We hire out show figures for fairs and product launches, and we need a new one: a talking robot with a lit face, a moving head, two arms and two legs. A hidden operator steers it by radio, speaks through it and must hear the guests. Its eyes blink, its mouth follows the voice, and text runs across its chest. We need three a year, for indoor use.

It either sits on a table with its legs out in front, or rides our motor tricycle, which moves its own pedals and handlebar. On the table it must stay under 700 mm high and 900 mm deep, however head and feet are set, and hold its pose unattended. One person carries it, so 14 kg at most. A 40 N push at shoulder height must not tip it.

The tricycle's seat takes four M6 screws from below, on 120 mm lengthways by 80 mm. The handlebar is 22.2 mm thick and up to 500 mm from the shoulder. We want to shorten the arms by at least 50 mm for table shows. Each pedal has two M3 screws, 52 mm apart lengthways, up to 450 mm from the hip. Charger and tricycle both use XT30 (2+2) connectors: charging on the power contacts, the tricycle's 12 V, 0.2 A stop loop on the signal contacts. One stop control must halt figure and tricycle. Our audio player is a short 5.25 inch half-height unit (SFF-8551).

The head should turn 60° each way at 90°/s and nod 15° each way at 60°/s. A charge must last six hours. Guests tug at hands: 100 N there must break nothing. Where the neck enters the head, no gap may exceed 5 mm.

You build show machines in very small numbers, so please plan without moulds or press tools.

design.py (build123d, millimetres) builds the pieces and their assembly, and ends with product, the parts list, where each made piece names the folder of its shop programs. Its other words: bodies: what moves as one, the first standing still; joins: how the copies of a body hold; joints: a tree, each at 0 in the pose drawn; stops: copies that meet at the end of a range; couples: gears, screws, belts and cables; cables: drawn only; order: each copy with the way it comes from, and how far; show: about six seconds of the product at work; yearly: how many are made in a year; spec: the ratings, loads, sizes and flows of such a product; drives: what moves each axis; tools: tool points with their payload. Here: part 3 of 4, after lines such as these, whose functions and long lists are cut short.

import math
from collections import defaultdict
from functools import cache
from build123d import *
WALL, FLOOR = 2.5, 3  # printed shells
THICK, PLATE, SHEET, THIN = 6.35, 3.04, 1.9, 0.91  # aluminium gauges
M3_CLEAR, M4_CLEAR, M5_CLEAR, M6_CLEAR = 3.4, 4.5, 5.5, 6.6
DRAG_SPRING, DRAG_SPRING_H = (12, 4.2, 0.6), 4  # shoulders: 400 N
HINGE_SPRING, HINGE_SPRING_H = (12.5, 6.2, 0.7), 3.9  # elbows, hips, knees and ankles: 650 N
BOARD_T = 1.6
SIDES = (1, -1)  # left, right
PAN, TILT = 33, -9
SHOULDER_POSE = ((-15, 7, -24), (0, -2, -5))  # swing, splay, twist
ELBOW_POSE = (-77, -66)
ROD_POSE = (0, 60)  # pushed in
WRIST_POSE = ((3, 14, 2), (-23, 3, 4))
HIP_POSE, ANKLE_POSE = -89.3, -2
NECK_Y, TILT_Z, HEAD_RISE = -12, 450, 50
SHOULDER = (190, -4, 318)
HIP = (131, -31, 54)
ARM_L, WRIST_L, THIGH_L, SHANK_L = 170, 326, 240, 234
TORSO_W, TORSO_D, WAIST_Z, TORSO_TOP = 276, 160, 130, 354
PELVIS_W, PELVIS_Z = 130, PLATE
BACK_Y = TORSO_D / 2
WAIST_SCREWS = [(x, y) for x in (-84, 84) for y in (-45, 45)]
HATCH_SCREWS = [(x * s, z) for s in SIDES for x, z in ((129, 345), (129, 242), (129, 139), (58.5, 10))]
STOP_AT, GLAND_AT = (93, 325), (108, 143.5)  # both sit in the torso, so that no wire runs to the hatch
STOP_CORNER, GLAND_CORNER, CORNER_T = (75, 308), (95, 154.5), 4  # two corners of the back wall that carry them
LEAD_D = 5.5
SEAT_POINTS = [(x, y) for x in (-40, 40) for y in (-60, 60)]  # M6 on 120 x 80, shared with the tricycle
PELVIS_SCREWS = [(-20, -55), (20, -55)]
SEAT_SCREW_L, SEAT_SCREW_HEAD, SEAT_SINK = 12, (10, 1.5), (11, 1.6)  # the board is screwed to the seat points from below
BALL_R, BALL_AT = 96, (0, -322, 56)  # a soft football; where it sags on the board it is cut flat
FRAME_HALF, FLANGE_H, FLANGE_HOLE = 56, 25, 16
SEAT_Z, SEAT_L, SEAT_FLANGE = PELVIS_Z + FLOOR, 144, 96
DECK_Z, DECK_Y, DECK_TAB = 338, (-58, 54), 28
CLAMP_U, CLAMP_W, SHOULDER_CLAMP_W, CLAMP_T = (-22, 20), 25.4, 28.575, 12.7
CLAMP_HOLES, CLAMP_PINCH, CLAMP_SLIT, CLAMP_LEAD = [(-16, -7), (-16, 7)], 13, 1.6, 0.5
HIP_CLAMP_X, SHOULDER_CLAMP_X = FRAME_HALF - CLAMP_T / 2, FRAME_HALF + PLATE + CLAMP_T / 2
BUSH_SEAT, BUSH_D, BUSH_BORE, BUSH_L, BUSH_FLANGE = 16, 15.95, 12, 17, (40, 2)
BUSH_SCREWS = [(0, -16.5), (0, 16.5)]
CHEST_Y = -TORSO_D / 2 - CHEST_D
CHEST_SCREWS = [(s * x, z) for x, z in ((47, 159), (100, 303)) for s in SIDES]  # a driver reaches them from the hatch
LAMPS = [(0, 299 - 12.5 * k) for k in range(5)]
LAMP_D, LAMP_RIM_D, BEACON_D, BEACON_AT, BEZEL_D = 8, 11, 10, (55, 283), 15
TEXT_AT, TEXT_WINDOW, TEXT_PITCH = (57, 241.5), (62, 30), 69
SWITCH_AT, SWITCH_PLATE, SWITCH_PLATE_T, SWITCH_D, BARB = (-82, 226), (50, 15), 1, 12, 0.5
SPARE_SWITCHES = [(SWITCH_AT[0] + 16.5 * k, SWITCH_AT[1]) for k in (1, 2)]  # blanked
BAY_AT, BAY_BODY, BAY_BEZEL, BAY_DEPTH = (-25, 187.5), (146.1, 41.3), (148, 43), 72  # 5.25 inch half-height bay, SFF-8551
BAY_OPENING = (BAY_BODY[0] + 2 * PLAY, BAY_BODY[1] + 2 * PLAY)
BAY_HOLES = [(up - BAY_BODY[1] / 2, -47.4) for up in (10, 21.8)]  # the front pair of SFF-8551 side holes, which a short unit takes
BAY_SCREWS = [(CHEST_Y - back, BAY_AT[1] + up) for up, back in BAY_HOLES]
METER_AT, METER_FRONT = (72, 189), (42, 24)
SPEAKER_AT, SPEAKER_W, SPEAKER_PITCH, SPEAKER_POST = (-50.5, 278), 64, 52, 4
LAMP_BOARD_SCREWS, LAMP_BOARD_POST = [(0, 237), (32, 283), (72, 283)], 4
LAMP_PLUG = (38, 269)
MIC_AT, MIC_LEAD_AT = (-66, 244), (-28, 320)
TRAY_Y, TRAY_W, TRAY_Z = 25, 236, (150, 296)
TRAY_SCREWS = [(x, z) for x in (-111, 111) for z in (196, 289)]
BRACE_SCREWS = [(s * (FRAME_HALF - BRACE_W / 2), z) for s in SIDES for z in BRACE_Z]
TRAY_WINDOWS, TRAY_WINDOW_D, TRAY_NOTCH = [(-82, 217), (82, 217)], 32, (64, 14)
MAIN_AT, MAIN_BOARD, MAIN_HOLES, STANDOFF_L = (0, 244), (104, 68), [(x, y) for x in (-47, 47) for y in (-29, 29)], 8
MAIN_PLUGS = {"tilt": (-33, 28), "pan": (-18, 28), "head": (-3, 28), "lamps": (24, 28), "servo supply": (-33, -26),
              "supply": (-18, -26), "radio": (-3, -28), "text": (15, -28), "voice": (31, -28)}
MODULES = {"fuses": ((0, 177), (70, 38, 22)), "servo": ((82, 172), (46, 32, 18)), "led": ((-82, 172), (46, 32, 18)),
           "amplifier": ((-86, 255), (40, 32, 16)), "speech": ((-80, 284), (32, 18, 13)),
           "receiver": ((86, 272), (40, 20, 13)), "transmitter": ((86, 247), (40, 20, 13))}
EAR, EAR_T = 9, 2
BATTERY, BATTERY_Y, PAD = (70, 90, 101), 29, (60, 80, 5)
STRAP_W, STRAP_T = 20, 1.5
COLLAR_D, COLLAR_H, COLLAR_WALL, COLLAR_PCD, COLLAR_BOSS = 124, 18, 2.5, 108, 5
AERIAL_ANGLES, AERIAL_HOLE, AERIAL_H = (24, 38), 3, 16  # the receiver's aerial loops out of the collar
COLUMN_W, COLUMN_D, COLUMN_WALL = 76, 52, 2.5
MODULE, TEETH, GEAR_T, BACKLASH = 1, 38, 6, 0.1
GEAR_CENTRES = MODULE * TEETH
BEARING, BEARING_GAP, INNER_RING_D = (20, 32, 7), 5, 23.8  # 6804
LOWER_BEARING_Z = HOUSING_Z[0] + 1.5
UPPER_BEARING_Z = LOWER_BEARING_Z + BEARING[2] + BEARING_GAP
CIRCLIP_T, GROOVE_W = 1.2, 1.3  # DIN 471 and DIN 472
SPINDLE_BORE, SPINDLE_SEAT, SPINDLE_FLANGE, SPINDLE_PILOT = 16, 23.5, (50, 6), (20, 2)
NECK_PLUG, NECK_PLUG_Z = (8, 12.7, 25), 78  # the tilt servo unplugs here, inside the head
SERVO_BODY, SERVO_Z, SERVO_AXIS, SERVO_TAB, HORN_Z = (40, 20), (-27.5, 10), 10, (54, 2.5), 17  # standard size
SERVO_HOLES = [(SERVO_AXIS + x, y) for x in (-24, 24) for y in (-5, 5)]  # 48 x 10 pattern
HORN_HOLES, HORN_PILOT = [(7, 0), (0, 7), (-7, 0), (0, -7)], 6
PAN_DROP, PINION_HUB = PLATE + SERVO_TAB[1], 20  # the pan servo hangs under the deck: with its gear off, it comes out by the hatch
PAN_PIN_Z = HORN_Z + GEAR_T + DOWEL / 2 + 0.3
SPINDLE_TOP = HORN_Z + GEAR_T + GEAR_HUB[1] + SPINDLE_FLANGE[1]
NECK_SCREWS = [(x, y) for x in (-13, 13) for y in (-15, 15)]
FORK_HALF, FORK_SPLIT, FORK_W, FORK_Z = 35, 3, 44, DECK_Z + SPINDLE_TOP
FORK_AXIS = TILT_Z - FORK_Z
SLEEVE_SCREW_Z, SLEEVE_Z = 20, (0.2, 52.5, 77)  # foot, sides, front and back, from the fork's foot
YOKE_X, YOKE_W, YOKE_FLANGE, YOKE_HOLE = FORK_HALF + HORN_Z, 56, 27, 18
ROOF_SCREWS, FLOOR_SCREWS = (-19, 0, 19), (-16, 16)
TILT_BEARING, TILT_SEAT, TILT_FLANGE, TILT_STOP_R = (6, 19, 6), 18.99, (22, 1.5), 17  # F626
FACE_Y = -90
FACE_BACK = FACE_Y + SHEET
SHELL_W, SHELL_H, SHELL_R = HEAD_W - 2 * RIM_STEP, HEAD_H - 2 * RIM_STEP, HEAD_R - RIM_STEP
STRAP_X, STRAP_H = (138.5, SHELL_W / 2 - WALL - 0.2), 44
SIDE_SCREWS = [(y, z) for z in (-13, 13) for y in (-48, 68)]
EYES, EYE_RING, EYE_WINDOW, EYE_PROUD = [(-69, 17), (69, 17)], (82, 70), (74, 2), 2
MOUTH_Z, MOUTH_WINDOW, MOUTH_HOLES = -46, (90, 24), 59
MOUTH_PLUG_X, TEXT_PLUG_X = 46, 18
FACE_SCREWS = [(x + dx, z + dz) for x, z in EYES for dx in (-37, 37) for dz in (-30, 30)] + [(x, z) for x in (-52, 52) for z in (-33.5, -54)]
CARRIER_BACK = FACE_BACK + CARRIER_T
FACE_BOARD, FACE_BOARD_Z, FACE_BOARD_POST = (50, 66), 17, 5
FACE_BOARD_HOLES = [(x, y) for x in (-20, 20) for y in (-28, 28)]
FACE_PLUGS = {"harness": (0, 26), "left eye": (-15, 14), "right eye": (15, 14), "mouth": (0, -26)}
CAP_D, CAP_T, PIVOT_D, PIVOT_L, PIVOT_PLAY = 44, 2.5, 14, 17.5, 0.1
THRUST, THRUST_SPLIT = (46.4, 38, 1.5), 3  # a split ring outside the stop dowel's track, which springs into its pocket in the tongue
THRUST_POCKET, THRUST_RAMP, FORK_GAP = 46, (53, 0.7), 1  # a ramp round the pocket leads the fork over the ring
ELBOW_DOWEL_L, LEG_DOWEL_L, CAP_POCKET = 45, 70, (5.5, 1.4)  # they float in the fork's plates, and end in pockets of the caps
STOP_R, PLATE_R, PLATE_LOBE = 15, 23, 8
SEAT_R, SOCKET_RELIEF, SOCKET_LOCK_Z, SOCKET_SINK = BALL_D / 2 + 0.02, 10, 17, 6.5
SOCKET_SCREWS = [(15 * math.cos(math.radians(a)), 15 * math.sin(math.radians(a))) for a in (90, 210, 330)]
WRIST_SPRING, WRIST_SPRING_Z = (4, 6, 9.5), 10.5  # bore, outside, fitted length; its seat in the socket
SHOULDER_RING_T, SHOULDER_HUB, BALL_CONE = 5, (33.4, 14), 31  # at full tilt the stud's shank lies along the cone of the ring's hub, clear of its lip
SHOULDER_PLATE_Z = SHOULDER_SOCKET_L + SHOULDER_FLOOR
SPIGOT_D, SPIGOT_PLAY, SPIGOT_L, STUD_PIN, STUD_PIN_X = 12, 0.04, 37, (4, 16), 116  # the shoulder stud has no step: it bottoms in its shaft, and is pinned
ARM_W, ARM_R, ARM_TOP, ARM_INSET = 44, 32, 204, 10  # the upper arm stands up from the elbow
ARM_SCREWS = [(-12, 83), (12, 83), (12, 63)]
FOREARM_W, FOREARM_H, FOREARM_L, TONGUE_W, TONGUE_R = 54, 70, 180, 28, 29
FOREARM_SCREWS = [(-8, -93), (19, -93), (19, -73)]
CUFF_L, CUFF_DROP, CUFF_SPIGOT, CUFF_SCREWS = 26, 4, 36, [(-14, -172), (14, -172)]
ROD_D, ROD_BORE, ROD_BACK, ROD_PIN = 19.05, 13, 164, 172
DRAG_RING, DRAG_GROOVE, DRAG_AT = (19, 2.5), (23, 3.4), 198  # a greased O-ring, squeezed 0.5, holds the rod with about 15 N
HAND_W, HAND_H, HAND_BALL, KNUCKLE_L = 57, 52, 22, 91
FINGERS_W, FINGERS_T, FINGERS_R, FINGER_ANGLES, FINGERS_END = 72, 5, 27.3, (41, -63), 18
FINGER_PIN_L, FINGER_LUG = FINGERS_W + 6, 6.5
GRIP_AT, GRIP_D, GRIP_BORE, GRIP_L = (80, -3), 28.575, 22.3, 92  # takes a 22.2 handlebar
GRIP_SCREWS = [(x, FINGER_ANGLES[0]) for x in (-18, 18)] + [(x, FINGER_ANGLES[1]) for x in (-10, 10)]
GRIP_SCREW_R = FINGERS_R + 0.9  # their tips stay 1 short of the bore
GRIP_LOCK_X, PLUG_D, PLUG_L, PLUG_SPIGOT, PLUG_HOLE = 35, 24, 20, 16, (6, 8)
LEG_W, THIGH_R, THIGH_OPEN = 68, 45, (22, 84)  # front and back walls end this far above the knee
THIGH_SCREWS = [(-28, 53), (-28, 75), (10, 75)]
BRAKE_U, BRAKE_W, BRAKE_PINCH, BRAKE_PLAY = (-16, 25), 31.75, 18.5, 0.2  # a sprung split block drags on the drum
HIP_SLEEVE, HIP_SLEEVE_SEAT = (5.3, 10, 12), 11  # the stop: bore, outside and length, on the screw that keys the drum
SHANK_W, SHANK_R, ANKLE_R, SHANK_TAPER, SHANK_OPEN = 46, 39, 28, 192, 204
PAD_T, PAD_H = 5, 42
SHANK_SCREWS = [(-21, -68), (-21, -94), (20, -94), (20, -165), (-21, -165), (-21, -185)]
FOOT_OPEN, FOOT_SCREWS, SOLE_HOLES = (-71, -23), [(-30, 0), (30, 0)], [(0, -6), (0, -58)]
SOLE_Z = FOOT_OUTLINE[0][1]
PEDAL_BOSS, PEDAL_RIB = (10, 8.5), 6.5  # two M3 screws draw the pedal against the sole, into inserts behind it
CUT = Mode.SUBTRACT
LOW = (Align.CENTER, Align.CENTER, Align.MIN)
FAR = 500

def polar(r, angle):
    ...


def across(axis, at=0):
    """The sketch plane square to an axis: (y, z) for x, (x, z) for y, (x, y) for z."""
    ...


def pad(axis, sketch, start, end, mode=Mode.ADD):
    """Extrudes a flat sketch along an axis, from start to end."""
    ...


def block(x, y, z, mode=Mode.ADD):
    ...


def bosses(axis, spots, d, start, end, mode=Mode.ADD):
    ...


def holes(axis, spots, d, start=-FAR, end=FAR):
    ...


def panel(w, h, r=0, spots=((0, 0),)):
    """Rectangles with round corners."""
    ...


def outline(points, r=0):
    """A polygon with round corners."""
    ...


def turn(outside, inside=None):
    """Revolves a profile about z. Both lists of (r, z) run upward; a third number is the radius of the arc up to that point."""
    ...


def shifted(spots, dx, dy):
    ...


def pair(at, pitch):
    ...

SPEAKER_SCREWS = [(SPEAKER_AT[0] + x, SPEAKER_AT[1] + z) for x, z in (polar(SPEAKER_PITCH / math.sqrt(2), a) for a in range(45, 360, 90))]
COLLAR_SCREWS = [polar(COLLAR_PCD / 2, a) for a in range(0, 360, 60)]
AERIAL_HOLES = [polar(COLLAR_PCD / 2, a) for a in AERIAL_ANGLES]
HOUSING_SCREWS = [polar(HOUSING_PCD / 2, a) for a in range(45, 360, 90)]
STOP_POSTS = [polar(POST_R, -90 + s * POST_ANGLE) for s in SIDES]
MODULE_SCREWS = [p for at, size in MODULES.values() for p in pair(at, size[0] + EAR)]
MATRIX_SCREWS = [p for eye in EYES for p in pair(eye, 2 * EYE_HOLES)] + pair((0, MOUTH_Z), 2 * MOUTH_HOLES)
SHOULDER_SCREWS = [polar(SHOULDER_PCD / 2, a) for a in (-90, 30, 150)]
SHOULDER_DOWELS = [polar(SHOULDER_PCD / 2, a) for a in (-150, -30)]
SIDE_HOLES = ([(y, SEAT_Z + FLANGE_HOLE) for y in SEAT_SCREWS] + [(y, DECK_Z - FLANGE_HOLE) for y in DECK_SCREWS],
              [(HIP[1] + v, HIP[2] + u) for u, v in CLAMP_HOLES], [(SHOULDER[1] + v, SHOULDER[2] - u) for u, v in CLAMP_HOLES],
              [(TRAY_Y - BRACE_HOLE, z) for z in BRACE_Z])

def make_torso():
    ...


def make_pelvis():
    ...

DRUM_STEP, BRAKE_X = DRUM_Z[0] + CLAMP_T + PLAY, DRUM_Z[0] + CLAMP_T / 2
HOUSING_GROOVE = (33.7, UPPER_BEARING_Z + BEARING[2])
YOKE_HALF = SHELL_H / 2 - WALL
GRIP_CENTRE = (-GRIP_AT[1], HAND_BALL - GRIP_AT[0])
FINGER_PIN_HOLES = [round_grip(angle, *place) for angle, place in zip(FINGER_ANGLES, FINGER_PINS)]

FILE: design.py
def make_led(d, length):
    with BuildPart() as led:
        turn([(d / 2 + 0.5, 0), (d / 2 + 0.5, 1.5), (d / 2, 1.5), (d / 2, length - d / 2), (0, length, d / 2)])
        bosses("z", pair((0, 0), 2.54), 0.6, -3, 0)
    return led.part


def make_toggle_switch():
    with BuildPart() as switch:
        pad("z", panel(18, 15, 1), -20, 0)
        pad("z", panel(0.8, 5, 0, pair((0, 4), 10) + pair((0, -4), 10)), -27, -20)
        bosses("z", [(0, 0)], SWITCH_D, 0, 9)
        with Locations(Location((0, 0, 7), (-10, 0, 0))):
            Cone(1.8, 2.6, 17, align=LOW)
    return switch.part


def make_stop_button():
    with BuildPart() as button:
        turn([(7, -26), (7, -13), (8, -13), (8, 0), (10.5, 0), (10.5, 4), (6, 4), (6, 9), (14, 9), (14, 13), (9, 16)])
    return button.part


def make_gland():
    with BuildPart() as gland:
        turn([(6, -8), (6, 5.5), (8.4, 5.5), (8.4, 16), (6, 22)])
        with BuildSketch():
            RegularPolygon(7.5, 6, major_radius=False)
        extrude(amount=3.5)
        holes("z", [(0, 0)], LEAD_D)
    return gland.part


XT60 = [(-8, 0), (8, 0), (8, 5), (5, 8), (-8, 8)]
LEAD_GRIP = (18, 9)


def make_lead_plug():
    """Its grip and boot are moulded on to the lead's sheath, which enters along +y."""
    with BuildPart() as plug:
        bosses("y", [(0, 0)], LEAD_D + 2, 0, 10)
        pad("y", panel(*LEAD_GRIP, 2), 10, 28)
        pad("y", outline([(-8, -3), (8, -3), (8, 1), (6, 3), (-8, 3)]), 28, 36)
    return plug.part


def make_player():
    """Its front bears on z = 0 and faces +z."""
    w, h = BAY_BODY
    with BuildPart() as player:
        pad("z", panel(*BAY_BEZEL, 1), 0, 2.5)
        pad("z", panel(w, h), -BAY_DEPTH, 0)
        for x, length in ((-10, 56), (49, 38)):  # card slots
            pad("z", panel(length, 3, 1, [(x, 1)]), -3, 3, CUT)
        pad("z", panel(2, h - 4, 0, [(-42, 0)]), 2.5, 3.5)
        pad("z", panel(24, 2, 0, [(-58, 1)]), 1.5, 3, CUT)
        pad("z", panel(14, 4, 1, [(x, -12) for x in (-20, 0, 56)]), 2.5, 3.5)
        bosses("z", [(-61, -13)], 4, 2.5, 3.7)
        for s in SIDES:
            holes("x", BAY_HOLES, 3, s * (w / 2 - 7), s * w)
    return player.part


def make_voltmeter():
    w, h = METER_FRONT
    with BuildPart() as meter:
        pad("z", panel(w, h, 1), 0, 1.5)
        pad("z", panel(w - 3, h - 3), -18, 0)
        pad("z", panel(w - 7, h - 7), 1.1, 2, CUT)
        for s in SIDES:
            pad("x", outline([(s * (h / 2 - 1.5), -WALL), (s * (h / 2 - 0.8), -WALL), (s * (h / 2 - 1.5), -WALL - 4)]), -5, 5)
    return meter.part


def make_speaker():
    with BuildPart() as speaker:
        pad("z", panel(SPEAKER_W, SPEAKER_W, 6), 0, 1.5)
        turn([(30, 1.5), (20, 14), (22, 14), (22, 28)])
        with Locations((0, 0, 0)):
            Cone(28, 9, 9, align=LOW, mode=CUT)
        holes("z", shifted(SPEAKER_SCREWS, -SPEAKER_AT[0], -SPEAKER_AT[1]), 2.6)
    return speaker.part


def make_microphone():
    """A foam-covered capsule on a clip; the clip stands on z = 0."""
    with BuildPart() as microphone:
        pad("z", panel(12, 16, 3), 0, 12)
        with BuildSketch(Plane.XY.offset(9.5)):
            with Locations((3, -13)):
                SlotOverall(32, 18, rotation=90)
            split(bisect_by=Plane.YZ.offset(3))
        revolve(axis=Axis((3, 0, 9.5), (0, 1, 0)))
        holes("z", [(0, 2)], 3, 0, 6)
    return microphone.part


def make_module(name):
    w, h, t = MODULES[name][1]
    with BuildPart() as module:
        pad("z", panel(w + 2 * EAR, 12, 3), 0, EAR_T)
        pad("z", panel(w, h, 2), 0, t)
        if name == "fuses":
            pad("z", panel(4, 11, 0, [(x, 0) for x in range(-25, 26, 10)]), t, t + 4)
        if name == "speech":  # its stub aerial
            bosses("y", [(10, t / 2)], 6, h / 2, h / 2 + 38)
        holes("z", pair((0, 0), w + EAR), M3_CLEAR)
    return module.part


def make_battery():
    with BuildPart() as battery:
        pad("z", panel(*BATTERY[:2], 3), 0, BATTERY[2])
        pad("z", outline(shifted(XT60, 0, 28)), BATTERY[2], BATTERY[2] + 6)
    return battery.part


def make_battery_strap():
    top = PLATE + PAD[2] + BATTERY[2]
    with BuildPart() as strap:
        block((-BATTERY[0] / 2 - STRAP_T, BATTERY[0] / 2 + STRAP_T), (-STRAP_W / 2, STRAP_W / 2), (-STRAP_T, top + STRAP_T))
        fillet(strap.edges().filter_by(Axis.Y), STRAP_T)
        block((-BATTERY[0] / 2, BATTERY[0] / 2), (-FAR, FAR), (0, top), CUT)
    return strap.part


def make_football():
    """A skin of 12 pentagons and 20 hexagons with sunk seams."""
    g = (1 + math.sqrt(5)) / 2
    tips = [Vector(*p[k:], *p[:k]) for p in [(0, a, b * g) for a in SIDES for b in SIDES] for k in range(3)]
    corners = [(2 * a + b).normalized() for a in tips for b in tips if abs((a - b).length - 2) < 0.01]
    shortest = min((corners[0] - c).length for c in corners[1:])
    lie = Rot(20, 12, 8)
    corners = [(lie * Pos(c)).position for c in corners]
    floor = PLATE - BALL_AT[2]
    with BuildPart() as ball:
        Sphere(BALL_R)
        with Locations(*[Plane((a + b).normalized() * (BALL_R + 4), x_dir=b - a, z_dir=a + b) for k, a in enumerate(corners) for b in corners[:k]
                         if (a - b).length < 1.01 * shortest and min(a.Z, b.Z) * BALL_R > floor]):
            Box(0.93 * shortest * BALL_R, 1.2, 13, mode=CUT)
        block((-FAR, FAR), (-FAR, FAR), (-FAR, floor), CUT)
        with BuildPart(mode=CUT):
            Sphere(BALL_R - 4)
            block((-FAR, FAR), (-FAR, FAR), (-FAR, floor + 4), CUT)
    return ball.part


# ================================================================ places, in the order of assembly
X, Y, Z = Vector(1, 0, 0), Vector(0, 1, 0), Vector(0, 0, 1)
SIDE_NAMES = {1: "left", -1: "right"}
PLACES, BODIES, JOINS = defaultdict(list), defaultdict(list, board=[]), []


def at(point, way=Z, x=None):
    """A place whose +z points this way."""
    return Location(Plane(Vector(point), x_dir=x, z_dir=way))


def where(frame, point=(0, 0, 0)):
    return (frame * Pos(Vector(point))).position


def toward(frame, way=Z):
    return where(frame, way) - frame.position


def fit(name, body, places, way=Z, travel=30, join=None, **more):
    """Places copies of a piece and gives their steps; way (or each leg of a path) is in the copy's own axes."""
    steps = []
    for place in places if isinstance(places, list) else [places]:
        PLACES[name].append(place)
        copy = last(name)
        BODIES[body].append(copy)
        if join:
            JOINS.append([copy, *join])
        if "in_place" in more:
            steps.append({"put": [copy], **more})
        elif isinstance(way, list):
            steps.append({"put": [copy], "path": [toward(place, leg) for leg in way], **more})
        else:
            steps.append({"put": [copy], "from": toward(place, way), "travel": travel, **more})
    return steps


def last(name, back=0):
    return f"{name}-{len(PLACES[name]) - back}"


def together(first, second):
    """The two parts of one bought unit go in at once."""
    return [{**first[0], "put": first[0]["put"] + second[0]["put"]}]


def group(name, steps, *path):
    """What is built aside and then brought in along a path."""
    return [{"group": name, "steps": steps}, {"put": ["@" + name], "path": list(path)}]


def on_face(spots, y, way, frame=Location()):
    return [frame * at((x, y, z), way) for x, z in spots]


def on_top(spots, z, way=Z, frame=Location()):
    return [frame * at((x, y, z), way) for x, y in spots]


def on_side(spots, x, way, frame=Location()):
    return [frame * at((x, y, z), way) for y, z in spots]


def facing_back(spot, y):
    return at((spot[0], y, spot[1]), Y, -X)


def facing_front(spot, y):
    return at((spot[0], y, spot[1]), -Y, X)


DECK = Pos(0, NECK_Y, DECK_Z)
NECK = DECK * Rot(0, 0, PAN)
FORK = NECK * Pos(0, 0, SPINDLE_TOP)

TILT_AXIS = FORK * Pos(0, 0, FORK_AXIS)
HEAD = TILT_AXIS * Rot(TILT, 0, 0) * Pos(0, 0, HEAD_RISE)
PAN_SERVO = DECK * Pos(0, GEAR_CENTRES, -PAN_DROP)
PINION = PAN_SERVO * Rot(0, 0, 180 / TEETH - PAN)
BALL, ARM, FOREARM, SLIDER, HAND, THIGH, SHANK, FOOT = {}, {}, {}, {}, {}, {}, {}, {}
for k, s in enumerate(SIDES):
    BALL[s] = Pos(s * SHOULDER[0], *SHOULDER[1:])
    ARM[s] = BALL[s] * Rot(*SHOULDER_POSE[k]) * Pos(s * ARM_INSET, 0, -ARM_L)
    FOREARM[s] = ARM[s] * Rot(ELBOW_POSE[k], 0, 0)
    SLIDER[s] = FOREARM[s] * Pos(0, 0, ROD_POSE[k])
    HAND[s] = SLIDER[s] * Pos(0, 0, -WRIST_L) * Rot(*WRIST_POSE[k])
    THIGH[s] = Pos(s * HIP[0], *HIP[1:]) * Rot(HIP_POSE, 0, 0)
    SHANK[s] = THIGH[s] * Pos(0, 0, -THIGH_L)
    FOOT[s] = SHANK[s] * Pos(0, 0, -SHANK_L) * Rot(ANKLE_POSE, 0, 0)
CLAMPS = []


def frame_side(s):
    outer, inner = FRAME_HALF + PLATE, FRAME_HALF - PLATE
    bar = across("x", min(s * inner, s * (inner - THICK))).location * Pos(0, SEAT_Z + FLANGE_HOLE, 0)
    hip = at((s * HIP_CLAMP_X + CLAMP_T / 2, *HIP[1:]), -X, Z)
    shoulder = at((s * SHOULDER_CLAMP_X - CLAMP_T / 2, *SHOULDER[1:]), X, -Z)
    CLAMPS.append((hip, shoulder))
    return group(f"{SIDE_NAMES[s]} frame side", [
        *fit("Frame side", "torso", across("x", min(s * FRAME_HALF, s * outer)).location),
        *fit("Clamp block", "torso", hip, s * Z, join=("Hip shaft-1", "clamp")),
        *fit("Screw M4x12", "torso", on_side(SIDE_HOLES[1], s * outer, s * X)),
        *fit("Shoulder clamp", "torso", shoulder, s * Z, join=("Shoulder shaft-1", "clamp")),
        *fit("Screw M4x12", "torso", on_side(SIDE_HOLES[2], s * FRAME_HALF, -s * X)),
        *fit("Tray block", "torso", [facing_front(p, TRAY_Y) for p in BRACE_SCREWS if s * p[0] > 0], -s * X),
        *fit("Screw M4x12", "torso", on_side(SIDE_HOLES[3], s * outer, s * X)),
    ], s * X * 60) + fit("Seat bar", "torso", bar, -s * Z) + fit("Screw M4x12", "torso", on_side(SIDE_HOLES[0][:2], s * outer, s * X))


def pinch_screws(k, width, key):
    """The key screws find the shaft's cross holes; then the clamps are drawn shut."""
    places = lambda u: [both[k] * at((u, width / 2, CLAMP_T / 2), Y) for both in CLAMPS]
    return fit(key, "torso", places(0), travel=110) + fit("Pinch screw", "torso", places(CLAMP_PINCH), travel=110)


def clinch(size, body, places, piece):
    """Self-clinching nuts."""
    return fit(f"Clinch nut M{size}", body, places, travel=10, join=(piece, "press"))


def flange_nuts(spots, piece):
    return [step for s in SIDES for step in clinch(4, "torso", on_side(spots, s * (FRAME_HALF - PLATE), -s * X), piece)]


def pan_bearing(z):
    place = DECK * Pos(0, 0, z)
    return together(fit("Neck bearing outer", "torso", place, travel=40, join=("Neck housing-1", "press")), fit("Neck bearing inner", "neck", place))


def neck_deck():
    housing = [
        *fit("Neck housing", "torso", DECK),
        *fit("Stop post", "torso", on_top(STOP_POSTS, 0, Z, DECK), join=("Neck housing-1", "press")),
        *pan_bearing(LOWER_BEARING_Z),
        *fit("Bearing spacer", "torso", DECK * Pos(0, 0, LOWER_BEARING_Z + BEARING[2]), travel=40),
        *pan_bearing(UPPER_BEARING_Z),
        *fit("Bore circlip", "torso", DECK * Pos(0, 0, HOUSING_GROOVE[1]), join=("Neck housing-1", "snap")),
    ]
    spindle = [
        *fit("Neck spindle", "neck", NECK),
        *fit("Spindle gear", "neck", NECK * Pos(0, 0, HORN_Z), -Z, 50),
        *fit("Cross pin", "neck", NECK * at((0, -SPINDLE_BORE / 2, PAN_PIN_Z), -Y), join=("Neck spindle-1", "press")),
        *fit("Cable liner", "neck", NECK, travel=60, join=("Neck spindle-1", "glue")),
    ]
    return group("neck deck", [
        *fit("Deck", "torso", at((0, 0, DECK_Z), -Z, -X)),
        *flange_nuts(SIDE_HOLES[0][2:], "Deck-1"),
        *group("neck housing", housing, Z * 40),
        *fit("Screw M3x8", "torso", on_top(HOUSING_SCREWS, -PLATE, -Z, DECK)),
        *together(fit("Servo", "torso", PAN_SERVO, -Z, 50), fit("Servo horn", "pan pinion", PINION)),
        *fit("Screw M3x6", "torso", on_top(SERVO_HOLES, 0, -Z, PAN_SERVO), travel=45),
        *fit("Servo gear", "pan pinion", PINION * Pos(0, 0, HORN_Z + PAN_DROP)),
        *fit("Screw M3x16", "pan pinion", on_top(HORN_HOLES, HORN_Z + PAN_DROP + GEAR_T, Z, PINION)),
        *group("spindle", spindle, Z * 60),
        *fit("Spindle circlip", "neck", NECK * Pos(0, 0, LOWER_BEARING_Z - CIRCLIP_T), -Z, join=("Neck spindle-1", "snap")),
    ], Z * 50) + [step for s in SIDES for step in fit("Screw M4x10", "torso", on_side(SIDE_HOLES[0][2:], s * (FRAME_HALF + PLATE), s * X))]


CHEST_IN = CHEST_Y + WALL
LAMP_BOARD_Y = CHEST_IN + LAMP_BOARD_POST


def inserts(size, body, places, piece, travel=30):
    """Knurled brass inserts."""
    return fit(f"Insert M{size}", body, places, travel=travel, join=(piece, "press"))


def chest():
    lamps = [facing_front(p, LAMP_BOARD_Y) for p in LAMPS]
    soldered = ("Lamp board-1", "solder")
    lamp_board = [
        *fit("Lamp board", "torso", facing_back((0, 0), LAMP_BOARD_Y)),
        *fit("Red LED", "torso", lamps[::2], join=soldered),
        *fit("Yellow LED", "torso", lamps[1::2], join=soldered),
        *fit("Beacon LED", "torso", facing_front(BEACON_AT, LAMP_BOARD_Y), join=soldered),
    ]
    return group("chest", [
        *fit("Chest panel", "torso", Location()),
        *fit("Speaker", "torso", facing_back(SPEAKER_AT, CHEST_IN + SPEAKER_POST), travel=80),
        *fit("Tapping screw 2.2", "torso", on_face(SPEAKER_SCREWS, CHEST_IN + SPEAKER_POST + 1.5, Y), travel=70),
        *fit("Text matrix", "torso", facing_back(TEXT_AT, CHEST_IN + 5), travel=80),
        *fit("Tapping screw 2.2", "torso", on_face(pair(TEXT_AT, TEXT_PITCH), CHEST_IN + 5 + BOARD_T, Y), travel=70),
        *group("lamp board", lamp_board, Y * 80),
        *fit("Tapping screw 2.2", "torso", on_face(LAMP_BOARD_SCREWS, LAMP_BOARD_Y + BOARD_T, Y), travel=70),
        *fit("Main switch", "torso", facing_front(SWITCH_AT, CHEST_IN), -Z, 100),
        *fit("Switch plate", "torso", facing_front(SWITCH_AT, CHEST_Y)),
        *fit("Switch nut", "torso", facing_front(SWITCH_AT, CHEST_Y - SWITCH_PLATE_T)),
        *fit("Blanking plug", "torso", [facing_front(p, CHEST_Y - SWITCH_PLATE_T) for p in SPARE_SWITCHES], join=("Chest panel-1", "snap")),
        *fit("Player", "torso", facing_front(BAY_AT, CHEST_Y), travel=100),
        *[step for s in SIDES for step in fit("Screw M3x8", "torso", on_side(BAY_SCREWS, BAY_AT[0] + s * (BAY_OPENING[0] / 2 + WALL), s * X))],
        *fit("Voltmeter", "torso", facing_front(METER_AT, CHEST_Y), travel=45, join=("Chest panel-1", "snap")),
    ], -Y * 100) + fit("Tapping screw 2.9", "torso", on_face(CHEST_SCREWS, WALL - TORSO_D / 2, Y), travel=170)


TRAY_BACK = TRAY_Y + SHEET
MAIN = facing_back(MAIN_AT, TRAY_Y + STANDOFF_L)
MODULE_NAMES = {"fuses": "Fuse block", "servo": "Servo converter", "led": "LED converter", "amplifier": "Amplifier", "speech": "Voice receiver",
                "receiver": "Control receiver", "transmitter": "Return transmitter"}


def tray():
    corners = shifted(MAIN_HOLES, *MAIN_AT)
    return group("tray", [
        *fit("Tray", "torso", facing_front((0, 0), TRAY_BACK)),
        *fit("Standoff", "torso", on_face(corners, TRAY_Y, Y), -Z, join=("Tray-1", "press")),  # self-clinching
        *clinch(3, "torso", on_face(MODULE_SCREWS, TRAY_Y, -Y), "Tray-1"),
        *fit("Grommet", "torso", on_face(TRAY_WINDOWS, TRAY_Y, Y), join=("Tray-1", "snap")),
        *fit("Main board", "torso", MAIN),
        *fit("Screw M3x6", "torso", on_face(corners, TRAY_Y + STANDOFF_L + BOARD_T, Y)),
        *[step for key, name in MODULE_NAMES.items() for step in fit(name, "torso", facing_back(MODULES[key][0], TRAY_BACK), travel=40)],
        *fit("Screw M3x6", "torso", on_face(MODULE_SCREWS, TRAY_BACK + EAR_T, Y), travel=40),
    ], Y * 90) + fit("Tapping screw 2.9", "torso", on_face(TRAY_SCREWS, TRAY_BACK, Y), travel=70) + fit("Screw M4x8", "torso", on_face(BRACE_SCREWS, TRAY_BACK, Y), travel=70)


FACE_BOARD_AT = HEAD * facing_back((0, FACE_BOARD_Z), CARRIER_BACK + FACE_BOARD_POST)
TILT_SERVO = TILT_AXIS * at((FORK_HALF, 0, 0), X, Z)
NECK_PLUG_AT = FORK * Pos(FORK_HALF + SERVO_Z[0] - NECK_PLUG[0] / 2, 0, NECK_PLUG_Z)


def cheek(name, side):
    """A cheek of the tilt yoke, with the nuts for the head's two shells."""
    place = HEAD * at((side * YOKE_X, 0, 0), side * X, Z)
    nuts = [p for s, ys in zip(SIDES, (ROOF_SCREWS, FLOOR_SCREWS)) for p in on_side([(y, YOKE_HOLE) for y in ys], s * (YOKE_HALF - PLATE), -s * X, place)]
    return fit(name, "head", place) + clinch(4, "head", nuts, last(name))


def head():
    horn = HEAD * at((FORK_HALF, 0, -HEAD_RISE), X, Z)
    bearing = at((-YOKE_X - PLATE, 0, 0), -X)
    yoke_screws = lambda ys: [(s * (YOKE_X + YOKE_HOLE), y) for s in SIDES for y in ys]
    side_screws = lambda spots: [step for s in SIDES for step in fit("Screw M4x8", "head", on_side(spots, s * SHELL_W / 2, s * X, HEAD))]
    sleeve_screw = lambda s: fit("Sleeve screw", "neck", FORK * at((s * COLUMN_W / 2, 0, SLEEVE_SCREW_Z), s * X), travel=20)
    pivot_cheek = [
        *cheek("Pivot cheek", -1),
        *together(fit("Tilt bearing outer", "head", HEAD * Pos(0, 0, -HEAD_RISE) * bearing, join=("Pivot cheek-1", "press")), fit("Tilt bearing inner", "neck", TILT_AXIS * bearing)),
    ]
    pivot_side = [
        *fit("Pivot leg", "neck", FORK),
        *clinch(6, "neck", TILT_AXIS * at((PLATE - FORK_HALF, 0, 0), X), "Pivot leg-1"),
        *group("tilt stop", [
            *fit("Pivot spacer", "neck", TILT_AXIS * at((-FORK_HALF, 0, 0), -X, Z)),
            *fit("Tilt stop pin", "neck", TILT_AXIS * at((PLATE - FORK_HALF, 0, TILT_STOP_R), -X), join=("Pivot spacer-1", "press")),
        ], toward(FORK, -X * 30)),
        *group("pivot cheek", pivot_cheek, toward(HEAD, -X * 40)),
        *fit("Tilt pivot screw", "neck", TILT_AXIS * bearing * Pos(0, 0, TILT_FLANGE[1]), travel=45),
    ]
    tilt_unit = [
        *fit("Servo leg", "neck", FORK),
        *together(fit("Servo", "neck", TILT_SERVO, travel=50), fit("Servo horn", "head", horn)),
        *fit("Screw M3x6", "neck", on_top(SERVO_HOLES, SERVO_TAB[1], Z, TILT_SERVO)),
        *group("drive cheek", cheek("Drive cheek", 1), toward(HEAD, X * 30)),
        *fit("Screw M3x8", "head", on_top(HORN_HOLES, HORN_Z + PLATE, Z, horn)),
        *fit("Neck sleeve", "neck", FORK, -Z, 90),
        *sleeve_screw(1),
        *group("pivot side", pivot_side, Z * 60, toward(FORK, -X * 15), Z * 170),
        *sleeve_screw(-1),
        *fit("Head bottom", "head", HEAD, [-Z * 30, toward(Rot(-TILT, 0, 0), -Z * 130)]),
        *fit("Screw M4x8", "head", on_top(yoke_screws(FLOOR_SCREWS), -SHELL_H / 2, -Z, HEAD)),
    ]
    face = [
        *fit("LED carrier", "head", HEAD),
        *fit("Eye window", "head", [HEAD * facing_front(eye, FACE_BACK + EYE_WINDOW[1]) for eye in EYES]),
        *fit("Eye ring", "head", [HEAD * facing_front(eye, FACE_BACK + EYE_WINDOW[1]) for eye in EYES]),
        *fit("Face plate", "head", HEAD * facing_front((0, 0), FACE_BACK)),
        *fit("Face screw", "head", on_face(FACE_SCREWS, FACE_Y, -Y, HEAD)),
        *fit("Eye matrix", "head", [HEAD * facing_back(eye, CARRIER_BACK) for eye in EYES]),
        *fit("Mouth matrix", "head", HEAD * facing_back((0, MOUTH_Z), CARRIER_BACK)),
        *fit("Tapping screw 2.2", "head", on_face(MATRIX_SCREWS, CARRIER_BACK + BOARD_T, Y, HEAD)),
        *fit("Face board", "head", FACE_BOARD_AT),
        *fit("Tapping screw 2.9", "head", on_top(FACE_BOARD_HOLES, BOARD_T, Z, FACE_BOARD_AT)),
    ]
    rim = [
        *fit("Face rim", "head", HEAD),
        *[step for s in SIDES for step in inserts(4, "head", on_side(SIDE_SCREWS, s * STRAP_X[1], s * X, HEAD), "Face rim-1")],
        *group("face", face, toward(HEAD, Y * 190)),
    ]
    return [
        *group("tilt unit", tilt_unit, Z * 40),
        *fit("Neck screw", "neck", on_top(NECK_SCREWS, PLATE, Z, FORK), travel=220),
        *fit("Neck plug", "neck", NECK_PLUG_AT, travel=120, join=("Servo-2", "glue")),  # its fixed half, on an adhesive pad
        *group("face and rim", rim, toward(HEAD, -Y * 200)),
        *side_screws(SIDE_SCREWS[:2]),
        *fit("Head top", "head", HEAD, [Y * 8, Z * 100]),
        *side_screws(SIDE_SCREWS[2:]),
        *fit("Screw M4x8", "head", on_top(yoke_screws(ROOF_SCREWS), SHELL_H / 2, Z, HEAD)),
    ]


def plates(name, body, frame, inner, way, spots, face, screw, thickness=PLATE):
    """A link's two joint plates, their inner faces at inner, and the screws that hold them from outside. Thin plates have nuts."""
    steps = []
    for s in SIDES:
        place = frame * across("x", min(s * inner, s * (inner + thickness))).location
        path = [-s * Z * way[0], Y * way[1]] if way[0] else [Y * way[1]]
        plate = fit(name, body, place, path)
        if thickness == PLATE:
            nuts = clinch(5, body, on_side(spots, s * inner, -s * X, frame), last(name))
            plate = group(f"{last(name)} with nuts".lower(), [{"put": [last(name)]}, *nuts], *plate[0]["path"])
        steps += plate
        steps += fit(screw, body, on_side(spots, s * face, s * X, frame))
    return steps


def thrust_washers(body, frame, tongue):
    return fit("Thrust washer", body, [frame * at((s * (tongue + FORK_GAP - THRUST[2]), 0, 0), s * X, s * Y) for s in SIDES], travel=10)


def pivot(body, frame, half, head_side, bolt, dowel, length):
    """Caps, stop dowel and bolt of a hinge; all turn with the fork, whose plates they line up before these are screwed tight.
    The locknut sets the drag through disc springs: 1.1 mm of squeeze is 650 N and 5.5 N m, three times what the forearm's weight asks.
    0.15 mm of creep and wear costs an eighth of that. For riding the nut is eased by a turn."""
    outer, washer = half + CAP_T, 1.6
    on_axis = lambda s, x: frame * at((s * x, 0, 0), s * X, Z)
    return [
        *fit("Joint cap", body, on_axis(head_side, half)),
        *fit(dowel, body, frame * at((-length / 2, 0, STOP_R), X), head_side * -Z, 75),
        *fit("Joint cap", body, on_axis(-head_side, half)),
        *fit("Washer M6", body, [on_axis(s, outer) for s in SIDES]),
        *fit(bolt, body, on_axis(head_side, outer + washer), travel=100),
        *fit("Hinge spring", body, on_axis(-head_side, outer + washer)),
        *fit("Locknut", body, on_axis(-head_side, outer + washer + HINGE_SPRING_H)),
    ]


def sprung_screws(screw, body, seats, travel, spring="Drag spring", height=DRAG_SPRING_H):
    """Screws that go in with their disc springs on them."""
    steps = []
    for seat in seats:
        both = fit(screw, body, seat * Pos(0, 0, height)) + fit(spring, body, seat, -Z, 40)
        steps += group(f"{last(screw)} with springs".lower(), both, toward(seat, Z * travel))
    return steps


def hip_brake(s, body):
    """Built and set on the bench, then pushed up from the knee. It floats in its slot, so that the thigh's bearings carry the leg.
    1.1 mm of squeeze is 650 N on the screw, 1490 N and 5 MPa on the lining, and 6.5 N m at a friction of 0.2; the straight, level leg asks 3.4.
    The springs bear on metal, and 0.05 mm of creep and wear across the lining costs a tenth. For riding the screw is eased by a turn."""
    brake = THIGH[s] * at((s * BRAKE_X - CLAMP_T / 2, 0, 0), X, -Z)
    return group(f"{SIDE_NAMES[s]} hip brake", [
        *fit("Hip brake", body, brake),
        *fit("Brake lining", body, brake, join=(last("Hip brake"), "clamp")),
        *fit("Hip drum", "torso", at(THIGH[s].position, s * X, Y)),
        *sprung_screws("Hip drag screw", body, [brake * at((BRAKE_PINCH, BRAKE_W / 2, CLAMP_T / 2), Y)], 40, "Hinge spring", HINGE_SPRING_H),
    ], toward(THIGH[s], -Z * (THIGH_L + 2 * THIGH_R)))


def leg(s):
    """The stop screw is tight in the hip shaft, and its sleeve touches the thigh only at the ends of the swing. With it out, the leg slides off."""
    name, half, tongue = SIDE_NAMES[s], LEG_W / 2, SHANK_W / 2
    thigh_body, shank_body, foot_body = f"{name} thigh", f"{name} shank", f"{name} foot"
    gap, knee = tongue + FORK_GAP, SHANK[s]
    piece, stop = f"{name.capitalize()} thigh", at(THIGH[s].position + Y * HIP_SLEEVE_SEAT, Y)
    steps = [
        *fit("Shank", shank_body, knee),
        *plates("Shank plate", shank_body, knee, tongue - WALL - PLATE, (0, -320), SHANK_SCREWS, tongue + PAD_T, "Flanged screw M5x14"),
        *thrust_washers(shank_body, knee * Pos(0, 0, -SHANK_L), tongue),
        *thrust_washers(shank_body, knee, tongue),
        *group(foot_body, [
            *fit("Foot", foot_body, FOOT[s]),
            *inserts(3, foot_body, on_top(SOLE_HOLES, SOLE_Z + PEDAL_BOSS[1], Z, FOOT[s]), last("Foot"), 70),
            *plates("Foot plate", foot_body, FOOT[s], gap, (0, 80), FOOT_SCREWS, half, "Flanged screw M5x10", THICK),
        ], toward(knee, -Z * 90)),
        *pivot(foot_body, FOOT[s], half, 1, "Leg bolt", "Leg stop dowel", LEG_DOWEL_L),
        *group(thigh_body, [
            *fit(piece, thigh_body, THIGH[s]),
            *hip_brake(s, thigh_body),
            *fit("Hip bush", thigh_body, THIGH[s] * at((-s * half, 0, 0), -s * X, Y), travel=40),
            *fit("Tapping screw 2.9", thigh_body, on_side(BUSH_SCREWS, -s * (half + BUSH_FLANGE[1]), -s * X, THIGH[s])),
            *plates("Thigh plate", thigh_body, knee, gap, (4, -150), THIGH_SCREWS, half, "Flanged screw M5x14"),
        ], toward(knee, Z * 100)),
        *pivot(thigh_body, knee, half, -s, "Leg bolt", "Leg stop dowel", LEG_DOWEL_L),
    ]
    return [
        *fit("Hip gaiter", "torso", at((s * PELVIS_W / 2, *HIP[1:]), s * X), travel=100, join=("Hip shaft-1", "press")),  # its cuffs are stretched on
        *group(f"{name} leg", steps, s * X * 130),
        *group(f"{name} hip stop", fit("Hip stop screw", "torso", stop * Pos(0, 0, HIP_SLEEVE[2])) + fit("Hip stop sleeve", "torso", stop, -Z, 40), Y * 70),
    ]


def ring_on_stud(name, body, socket, stud):
    """A ball's ring, which straightens up to slide over the stud's shank."""
    a, b = toward(socket), toward(stud)
    straighten = {"at": stud.position, "axis": a.cross(b).normalized(), "angle": a.get_angle(b)}
    return [{**fit(name, body, socket, travel=100, turn=straighten)[0], "from": -b}]


def shoulder_ball(s, body):
    """Three sprung screws draw ring, ball and socket against the arm's floor; two dowels key them to it.
    1 mm of squeeze is 400 N on each and about 9 N m; the straight arm with its payload asks 4.1. 0.1 mm of creep, cold or wear costs a twelfth.
    100 N sideways at the grip is 55 N m on the stop: 340 MPa in the stud (yield 750), and 250 at most in the shaft (yield 503).
    The heads face the torso outside the gaiter, where a hex key eases them for riding."""
    stud, socket = BALL[s] * at((0, 0, 0), s * X, Y), ARM[s] * at((-s * ARM_INSET, 0, ARM_L), s * X, s * Y)
    inward = toward(socket, -Z * 40)
    return [
        *fit("Shoulder plate", body, socket * Pos(0, 0, SHOULDER_PLATE_Z), -Y, 240),
        *group(f"{SIDE_NAMES[s]} shoulder socket", [
            *fit("Shoulder socket", body, socket),
            *fit("Shoulder dowel", body, on_top(SHOULDER_DOWELS, SHOULDER_PLATE_Z - 0.5, -Z, socket), join=(last("Shoulder socket"), "press")),
        ], inward),
        *group(f"{SIDE_NAMES[s]} shoulder ball", fit("Shoulder stud", "torso", stud) + ring_on_stud("Shoulder ring", body, socket, stud), inward),
        *sprung_screws("Shoulder screw", body, on_top(SHOULDER_SCREWS, -SHOULDER_RING_T, -Z, socket), 45),
    ]


def arm(s):
    """The wrist's three coil springs press with 37 N each, for 0.6 N m: the hand with its payload asks 0.2, and 10 N at the grip moves it."""
    name, half, tongue = SIDE_NAMES[s], ARM_W / 2, TONGUE_W / 2
    upper, fore, rod, hand = (f"{name} {link}" for link in ("upper arm", "forearm", "rod", "hand"))
    stud, socket = SLIDER[s] * at((0, 0, -WRIST_L), -Z), HAND[s] * at((0, 0, 0), -Z, X)
    grip = HAND[s] * at((0, *GRIP_CENTRE), -X, -Z)
    on_grip = lambda z, angle, r: grip * at((*polar(r, angle), z), (*polar(1, angle), 0))
    hand_steps = [
        *fit("Hand", hand, HAND[s]),
        *fit("Finger pin", hand, on_side(FINGER_PIN_HOLES, FINGER_PIN_L / 2, X, HAND[s]), travel=90),
        *[step for k in SIDES for step in fit("Finger nut", hand, on_side(FINGER_PIN_HOLES, k * FINGERS_W / 2, k * X, HAND[s]))],
        *fit("Grip sleeve", hand, grip, travel=100),
        *fit("Screw M3x16", hand, [on_grip(z, angle, GRIP_SCREW_R) for z, angle in GRIP_SCREWS]),
        *fit("Grip plug", hand, grip * at((0, 0, -s * GRIP_L / 2), -s * Z)),
        *fit("Plug set screw", hand, on_grip(-s * GRIP_LOCK_X, 90, GRIP_BORE / 2 - 0.1 + 4)),
        *group(f"{name} grip screw", [
            *fit("Grip screw", hand, on_grip(s * GRIP_LOCK_X, 90, GRIP_BORE / 2 + 20)),
            *fit("Grip jam nut", hand, on_grip(s * GRIP_LOCK_X, 90, GRIP_D / 2), -Z),
        ], toward(grip, Y * 30)),
    ]
    steps = [
        *fit("Ball stud", rod, stud),
        *ring_on_stud("Ball ring", hand, socket, stud),
        *fit("Rod", rod, SLIDER[s], travel=60),
        *fit("Ball socket", hand, socket, travel=40),
        *fit("Wrist spring", hand, on_top(SOCKET_SCREWS, WRIST_SPRING_Z, Z, socket)),
        *fit("Socket screw", hand, on_top(SOCKET_SCREWS, WRIST_SPRING_Z + WRIST_SPRING[2], Z, socket), travel=40),
        *group(hand, hand_steps, toward(HAND[s], -Z * 60)),
        *fit("Screw M4x20", hand, [HAND[s] * at((k * HAND_W / 2, 0, -SOCKET_LOCK_Z), k * X) for k in SIDES]),
        *group(f"{name} cuff", [*fit("Cuff", fore, FOREARM[s]), *fit("Drag ring", fore, FOREARM[s] * Pos(0, 0, -DRAG_AT), -Z, 15)], toward(FOREARM[s], Z * 120)),
        *fit("Rod stop screw", rod, SLIDER[s] * at((0, ROD_D / 2, -ROD_PIN), Y), travel=50),
        *group(fore, [
            *fit("Forearm", fore, FOREARM[s]),
            *plates("Forearm plate", fore, FOREARM[s], tongue - WALL - PLATE, (0, -220), FOREARM_SCREWS, FOREARM_W / 2, "Flanged screw M5x22"),
            *thrust_washers(fore, FOREARM[s], tongue),
        ], toward(FOREARM[s], Z * 100)),
        *fit("Tapping screw 2.9", fore, on_face(CUFF_SCREWS, FOREARM_H / 2, Y, FOREARM[s])),
        *group(upper, [
            *fit(f"{name.capitalize()} upper arm", upper, ARM[s]),
            *shoulder_ball(s, upper),
            *plates("Arm plate", upper, ARM[s], tongue + FORK_GAP, (4, -150), ARM_SCREWS, half, "Flanged screw M5x10"),
        ], toward(ARM[s], Z * 100)),
        *pivot(upper, ARM[s], half, -s, "Elbow bolt", "Elbow stop dowel", ELBOW_DOWEL_L),
    ]
    return [
        *fit("Shoulder gaiter", "torso", at((s * TORSO_W / 2, *SHOULDER[1:]), s * X), travel=50, join=("Shoulder shaft-1", "press")),  # its cuffs are stretched on
        *group(f"{name} arm", steps, s * X * 300),
        *fit("Stud pin", "torso", at((s * STUD_PIN_X, SHOULDER[1] - STUD_PIN[1] / 2, SHOULDER[2]), Y), travel=100, join=("Shoulder shaft-1", "press")),  # with a pin punch, from the back
    ]


HATCH_BACK = BACK_Y + THIN
BATTERY_Z = SEAT_Z + PLATE + PAD[2]
SEAT_SCREW_AT = {f"seat screw {n}": place for n, place in enumerate(on_top(SEAT_POINTS, SEAT_SINK[1], -Z), 1)}
LEAD_PLUG = Pos(80, 200, LEAD_GRIP[1] / 2) * Rot(0, 0, 90)
ORDER = [
    *fit("Seat", "torso", Pos(0, 0, SEAT_Z)),
    *clinch(6, "torso", on_top(SEAT_POINTS, SEAT_Z + PLATE), "Seat-1"),
    *clinch(4, "torso", on_top(PELVIS_SCREWS, SEAT_Z + PLATE), "Seat-1"),
    *fit("Battery pad", "torso", Pos(0, BATTERY_Y, SEAT_Z + PLATE), join=("Seat-1", "glue")),
    *frame_side(1),
    *frame_side(-1),
    *neck_deck(),
    *group("pelvis", [*fit("Pelvis", "torso", Location()), *inserts(3, "torso", on_face([p for p in HATCH_SCREWS if p[1] < WAIST_Z], BACK_Y, Y), "Pelvis-1")], -Z * 140),
    *fit("Pelvis screw", "torso", on_top(PELVIS_SCREWS, PELVIS_Z, -Z)),
    *fit("Hip shaft", "torso", at((0, *HIP[1:]), X, Z), travel=260),
    *pinch_screws(0, CLAMP_W, "Key screw"),
    *group("torso shell", [
        *fit("Torso", "torso", Location()),
        *inserts(3, "torso", on_face([p for p in HATCH_SCREWS if p[1] > WAIST_Z], BACK_Y, Y), "Torso-1"),
        *fit("Stop button", "torso", facing_back(STOP_AT, BACK_Y), travel=40),
        *fit("Stop button nut", "torso", facing_front(STOP_AT, BACK_Y - CORNER_T), [Z * 30, -(X + Y) * 40, -Z * 90]),
        *fit("Gland", "torso", facing_back(GLAND_AT, BACK_Y)),
        *fit("Gland nut", "torso", facing_front(GLAND_AT, BACK_Y - CORNER_T), [Z * 6, (Y - X) * 30, -Z * 60]),
        *fit("Microphone", "torso", at((TORSO_W / 2, MIC_AT[0], MIC_AT[1] - 2), X, Y)),
        *fit("Screw M3x8", "torso", at((TORSO_W / 2 - WALL, *MIC_AT), -X), [Z * 25, toward(at((0, 0, 0), -X).inverse(), Y * 170)]),
    ], Z * 260),
    *fit("Tapping screw 2.9", "torso", on_top(WAIST_SCREWS, WAIST_Z - WALL, -Z)),
    *chest(),
    *fit("Shoulder shaft", "torso", at((0, *SHOULDER[1:]), X, Y), travel=300),
    *pinch_screws(1, SHOULDER_CLAMP_W, "Shoulder key screw"),
    *tray(),
    *fit("Battery", "torso", Pos(0, BATTERY_Y, BATTERY_Z), Y, 110),
    *fit("Battery strap", "torso", Pos(0, BATTERY_Y, SEAT_Z), in_place="threaded", join=("Battery-1", "tie")),  # closed by hook and loop
    *fit("Collar", "torso", Pos(0, NECK_Y, TORSO_TOP), travel=40),
    *fit("Collar screw", "torso", on_top(shifted(COLLAR_SCREWS, 0, NECK_Y), TORSO_TOP + COLLAR_H)),
    *head(),
    *leg(1),
    *leg(-1),
    *arm(1),
    *arm(-1),
    *fit("Hatch", "torso", facing_front((0, 0), HATCH_BACK), -Z, 60),
    *fit("Screw M3x6", "torso", on_face(HATCH_SCREWS, HATCH_BACK, Y)),
    *fit("Lead plug", "torso", LEAD_PLUG),
    *group("table board", [
        *fit("Table board", "board", Location()),
        *fit("Football", "board", Pos(BALL_AT), travel=60, join=("Table board-1", "rests")),
    ], -Z * 200),
    *[step for name, place in SEAT_SCREW_AT.items() for step in fit("Seat screw", name, place)],
]
JOINS += [[f"Ball stud-{n}", f"Rod-{n}", "glue"] for n in (1, 2)]  # thread-locking adhesive


# ================================================================ wiring
def cable(d, colour, *corners):
    """A cable through corners, each rounded to 3.4 diameters. A corner is a point on the torso, or (body, point)."""
    corners = [c if isinstance(c[0] if isinstance(c, tuple) else c, str) else ("torso", c) for c in corners]
    points = [Vector(p) for _, p in corners]
    ways = [(b - a).normalized() for a, b in zip(points, points[1:])]
    through = [[corners[0][0], points[0], ways[0]]]
    for (body, _), p, a, b in zip(corners[1:], points[1:], ways, ways[1:]):
        reach = 3.4 * d * math.tan(math.radians(a.get_angle(b)) / 2)
        through += [[body, p - a * reach, a], [body, p + b * reach, b]] if reach > 0.5 else [[body, p, (a + b).normalized()]]
    return {"d": d, "finish": f"{colour} rubber", "through": through + [[corners[-1][0], points[-1], ways[-1]]]}


def twin(d, colours, apart, corners):
    """Two wires side by side."""
    return [cable(d, colour, *[Vector(p) + apart * (k - 0.5) for p in corners]) for k, colour in enumerate(colours)]


def terminal(key, dx, dz=0):
    (x, z), size = MODULES[key]
    return Vector(x + dx, TRAY_BACK + size[2], z + dz)


def plug(key):
    return where(MAIN, (*MAIN_PLUGS[key], BOARD_T))


def raised(point, y):
    return Vector(point.X, y, point.Z)


def link(a, b, y):
    """From one terminal on the tray to another, at depth y."""
    return [a, raised(a, y), raised(b, y), b]


def from_chest(start, window, end, y):
    """From the back of a chest part through a window of the tray."""
    start, window = Vector(start), Vector(window[0], 0, window[1])
    return [start, raised(start, -22), raised(window, 12), raised(window, y), raised(end, y), end]

def in_head(key, target):
    """From the face board across, clear of the neck's finger guard, and down to a matrix."""
    a, b = where(facing_back((0, FACE_BOARD_Z), CARRIER_BACK + FACE_BOARD_POST), (*FACE_PLUGS[key], BOARD_T)), Vector(target[0], CARRIER_BACK + 8, target[1])
    way = link(a, b, -50)
    corner = [Vector(b.X, -50, a.Z)] if key == "mouth" else []
    return [("head", where(HEAD, p)) for p in way[:2] + corner + way[2:]]


def up_the_neck(key, x):
    """Under the shoulder shaft and up the spindle's bore."""
    p = plug(key)
    return [p, raised(p, 60), Vector(x * 3, 60, 304), Vector(x * 2, 20, 296), Vector(x, NECK_Y - 2.2, 292), Vector(x, NECK_Y - 2.2, DECK_Z + 20)]


SHEATHED = 4  # a cable of two to seven cores
POLES = ("red", "black")
PLAYER_BACK, BATTERY_TOP = CHEST_Y + BAY_DEPTH, BATTERY_Z + BATTERY[2] + 6
STOP_BACK, MIC_X = BACK_Y - 26, TORSO_W / 2 + 7
PAN_LEAD = where(PAN_SERVO, (SERVO_AXIS - SERVO_BODY[0] / 2, 0, SERVO_Z[0] + 7))
AERIAL_UP, AERIAL_DOWN = shifted(AERIAL_HOLES, 0, NECK_Y)
AERIAL_TOP = TORSO_TOP + COLLAR_H + AERIAL_H
HARNESS_PLUG = where(FACE_BOARD_AT, (*FACE_PLUGS["harness"], BOARD_T))
SWITCH_BACK = Vector(SWITCH_AT[0], CHEST_IN + 27, SWITCH_AT[1])
TILT_LEAD, NECK_PLUG_TOP = where(TILT_SERVO, (SERVO_AXIS - SERVO_BODY[0] / 2, 0, -19)), where(NECK_PLUG_AT, (0, 0, NECK_PLUG[2]))
LEAD_END = raised(terminal("fuses", 10, -MODULES["fuses"][1][1] / 2), 36)
CABLES = [
    # 12.8 V
    *[cable(3, colour, (math.copysign(3.6, x), BATTERY_Y + 32, BATTERY_TOP), raised(terminal("fuses", x, -14), BATTERY_Y + 32), terminal("fuses", x, -14)) for x, colour in zip((-20, 20), POLES)],
    *[cable(2.5, "red", *from_chest(SWITCH_BACK + (dx, 0, 4), (-82 + dx / 3, 227), terminal("fuses", dx - 26, 14), 68 - dx / 3)) for dx in (-5, 5)],
    *twin(1.6, POLES, Z * 1.8, from_chest((-90, PLAYER_BACK, 200), (-91, 215), terminal("fuses", -12, 13), 63)),
    *twin(1.6, POLES, Z * 1.8, from_chest((METER_AT[0], CHEST_Y + 18, METER_AT[1]), (78, 209), terminal("fuses", 20, 14), 60)),
    *twin(2, POLES, Z * 2.2, link(terminal("fuses", -30, -2), terminal("led", 12, 6), 62)),
    *twin(1.6, POLES, X * 1.8, link(terminal("fuses", -4, 14), terminal("amplifier", -12, 8), 74)),
    *twin(1.6, POLES, X * 1.8, link(terminal("fuses", 10, 14), terminal("transmitter", -10), 72)),
    *twin(1.6, POLES, X * 1.8, link(terminal("fuses", 2, 14), terminal("speech", 8), 77)),
    # the outside lead, 2 x 0.75 + 2 x 0.25 mm2: its sheath is unbroken from the fuse block, through the gland that grips it, into the plug
    cable(LEAD_D, "black", LEAD_END, LEAD_END - Z * 20.5, (GLAND_AT[0], LEAD_END.Y, GLAND_AT[1]), (GLAND_AT[0], BACK_Y + 42, GLAND_AT[1]),
          (138, 126, 90), (144, 170, 3), (120, 200, 3), LEAD_PLUG.position + X * 15, LEAD_PLUG.position),
    # the tricycle's stop loop: lead > stop button > main switch > lead
    cable(1.2, "black", (STOP_AT[0] + 3, STOP_BACK, STOP_AT[1] - 4), (STOP_AT[0] + 3, 47, STOP_AT[1] - 4), (114, 47, 296), (114, 50, 186), (90, 66, 152), (20, 66, 152),
          raised(terminal("fuses", 10, -14), 66), terminal("fuses", 10, -14)),
    cable(1.2, "black", *from_chest(SWITCH_BACK + (5, 0, -4), (-80, 222.5), Vector(-60, 0, 306), 66)[:5], (80, 72, 306), (80, 47, STOP_AT[1] - 4),
          (STOP_AT[0] - 3, 47, STOP_AT[1] - 4), (STOP_AT[0] - 3, STOP_BACK, STOP_AT[1] - 4)),
    cable(1.2, "black", *from_chest(SWITCH_BACK + (-5, 0, -4), (-88, 222), terminal("fuses", -8, -14), 76)),
    # through the stop button to the servo converter, and its return
    *[cable(2.5, "red", (STOP_AT[0] + dx, STOP_BACK, STOP_AT[1]), (STOP_AT[0] + dx, 38, STOP_AT[1]), (x, 38, STOP_AT[1] - 12), (x, y, 270), raised(end, y), end)
      for dx, x, y, end in ((-3, 65, 66, terminal("fuses", 30, 14)), (3, 69, 60, terminal("servo", -14, 8)))],
    cable(2.5, "black", *link(terminal("fuses", 30, -14), terminal("servo", -14, -8), 60)),
    # 7.4 V and 5 V
    *twin(2.5, POLES, X * 3.96, link(terminal("servo", 8, 8), plug("servo supply"), 66)),
    *twin(2.5, POLES, X * 3.96, link(terminal("led", -10, 6), plug("supply"), 70)),
    cable(SHEATHED, "orange", plug("pan"), raised(plug("pan"), 68), (plug("pan").X, 68, PAN_LEAD.Z), (-32, 68, PAN_LEAD.Z), (-32, PAN_LEAD.Y, PAN_LEAD.Z), PAN_LEAD),
    cable(SHEATHED, "orange", *up_the_neck("tilt", 2.1), ("neck", where(FORK, (2, 0, 14))), ("neck", where(NECK_PLUG_AT, (0, 0, -20))), ("neck", NECK_PLUG_AT.position)),
    cable(3, "orange", *[("neck", p) for p in (NECK_PLUG_TOP, NECK_PLUG_TOP + Z * 17, where(FORK, (16, 21, 120)), where(FORK, (16, 21, 50.5)), TILT_LEAD - Z * 15, TILT_LEAD)]),
    cable(SHEATHED, "black", *up_the_neck("head", -2.1), ("neck", where(FORK, (-2, 0, 14))), ("neck", where(FORK, (-10, 0, FORK_AXIS))), ("head", where(HEAD, (-10, 24, 0))),
          ("head", where(HEAD, (-6, 10, FACE_BOARD_Z + FACE_PLUGS["harness"][1]))), ("head", HARNESS_PLUG)),
    cable(SHEATHED, "grey", *in_head("left eye", EYES[1])),
    cable(SHEATHED, "grey", *in_head("right eye", EYES[0])),
    cable(SHEATHED, "grey", *in_head("mouth", (MOUTH_PLUG_X, MOUTH_Z))),
    cable(SHEATHED, "grey", *from_chest((TEXT_AT[0] + TEXT_PLUG_X, CHEST_IN + 13, TEXT_AT[1]), (77, 222), plug("text"), 64)),
    cable(SHEATHED, "grey", (LAMP_PLUG[0], LAMP_BOARD_Y + BOARD_T, LAMP_PLUG[1]), (LAMP_PLUG[0], -50, LAMP_PLUG[1]), (-20, -10, 290), (-22, 20, 292), (-24, 58, 303),
          raised(plug("lamps"), 58), plug("lamps")),
    cable(SHEATHED, "grey", *link(terminal("receiver", -10), plug("radio"), 56)),
    # the receiver's aerial: its tip is tucked back under the collar and joins nothing
    cable(1.6, "black", terminal("receiver", -2), raised(terminal("receiver", -2), 52), (80, 52, 322), (74, AERIAL_UP[1], 345.5), (*AERIAL_UP, 345.5),
          (*AERIAL_UP, AERIAL_TOP), (*AERIAL_DOWN, AERIAL_TOP), (*AERIAL_DOWN, TORSO_TOP)),
    # sound
    cable(SHEATHED, "grey", *from_chest((-85, PLAYER_BACK, 205), (-84, 217), terminal("speech", -8), 54)),
    cable(SHEATHED, "grey", *from_chest((-80, PLAYER_BACK, 200), (-83, 208), terminal("amplifier", 0, -10), 59)),
    cable(SHEATHED, "grey", *from_chest((-70, PLAYER_BACK, 200), (-76, 211), plug("voice"), 57)),
    *twin(1.6, POLES, Z * 1.8, from_chest((SPEAKER_AT[0] - 14, CHEST_IN + SPEAKER_POST + 28, SPEAKER_AT[1] - 12), (-74, 221), terminal("amplifier", 12, 10), 58)),
    *twin(1, ("#c8b48c", "#6e5a3c"), Vector(0.6, 0.7, 0.7), [(MIC_X, MIC_AT[0], MIC_AT[1] + 6), (MIC_X, MIC_AT[0] + 18, 290), (MIC_X, *MIC_LEAD_AT), (120, *MIC_LEAD_AT), (100, -14, 240),
                                                           (89, 6, 220), (89, 56, 220), raised(terminal("transmitter", 10), 56), terminal("transmitter", 10)]),
]

if __name__ == "__main__":
    def copies(name, piece):
        return [place * piece for place in PLACES[name]]

    assembly = Compound(children=[
        *copies("Torso", make_torso()),  # Torso
        *copies("Pelvis", make_pelvis()),  # Pelvis
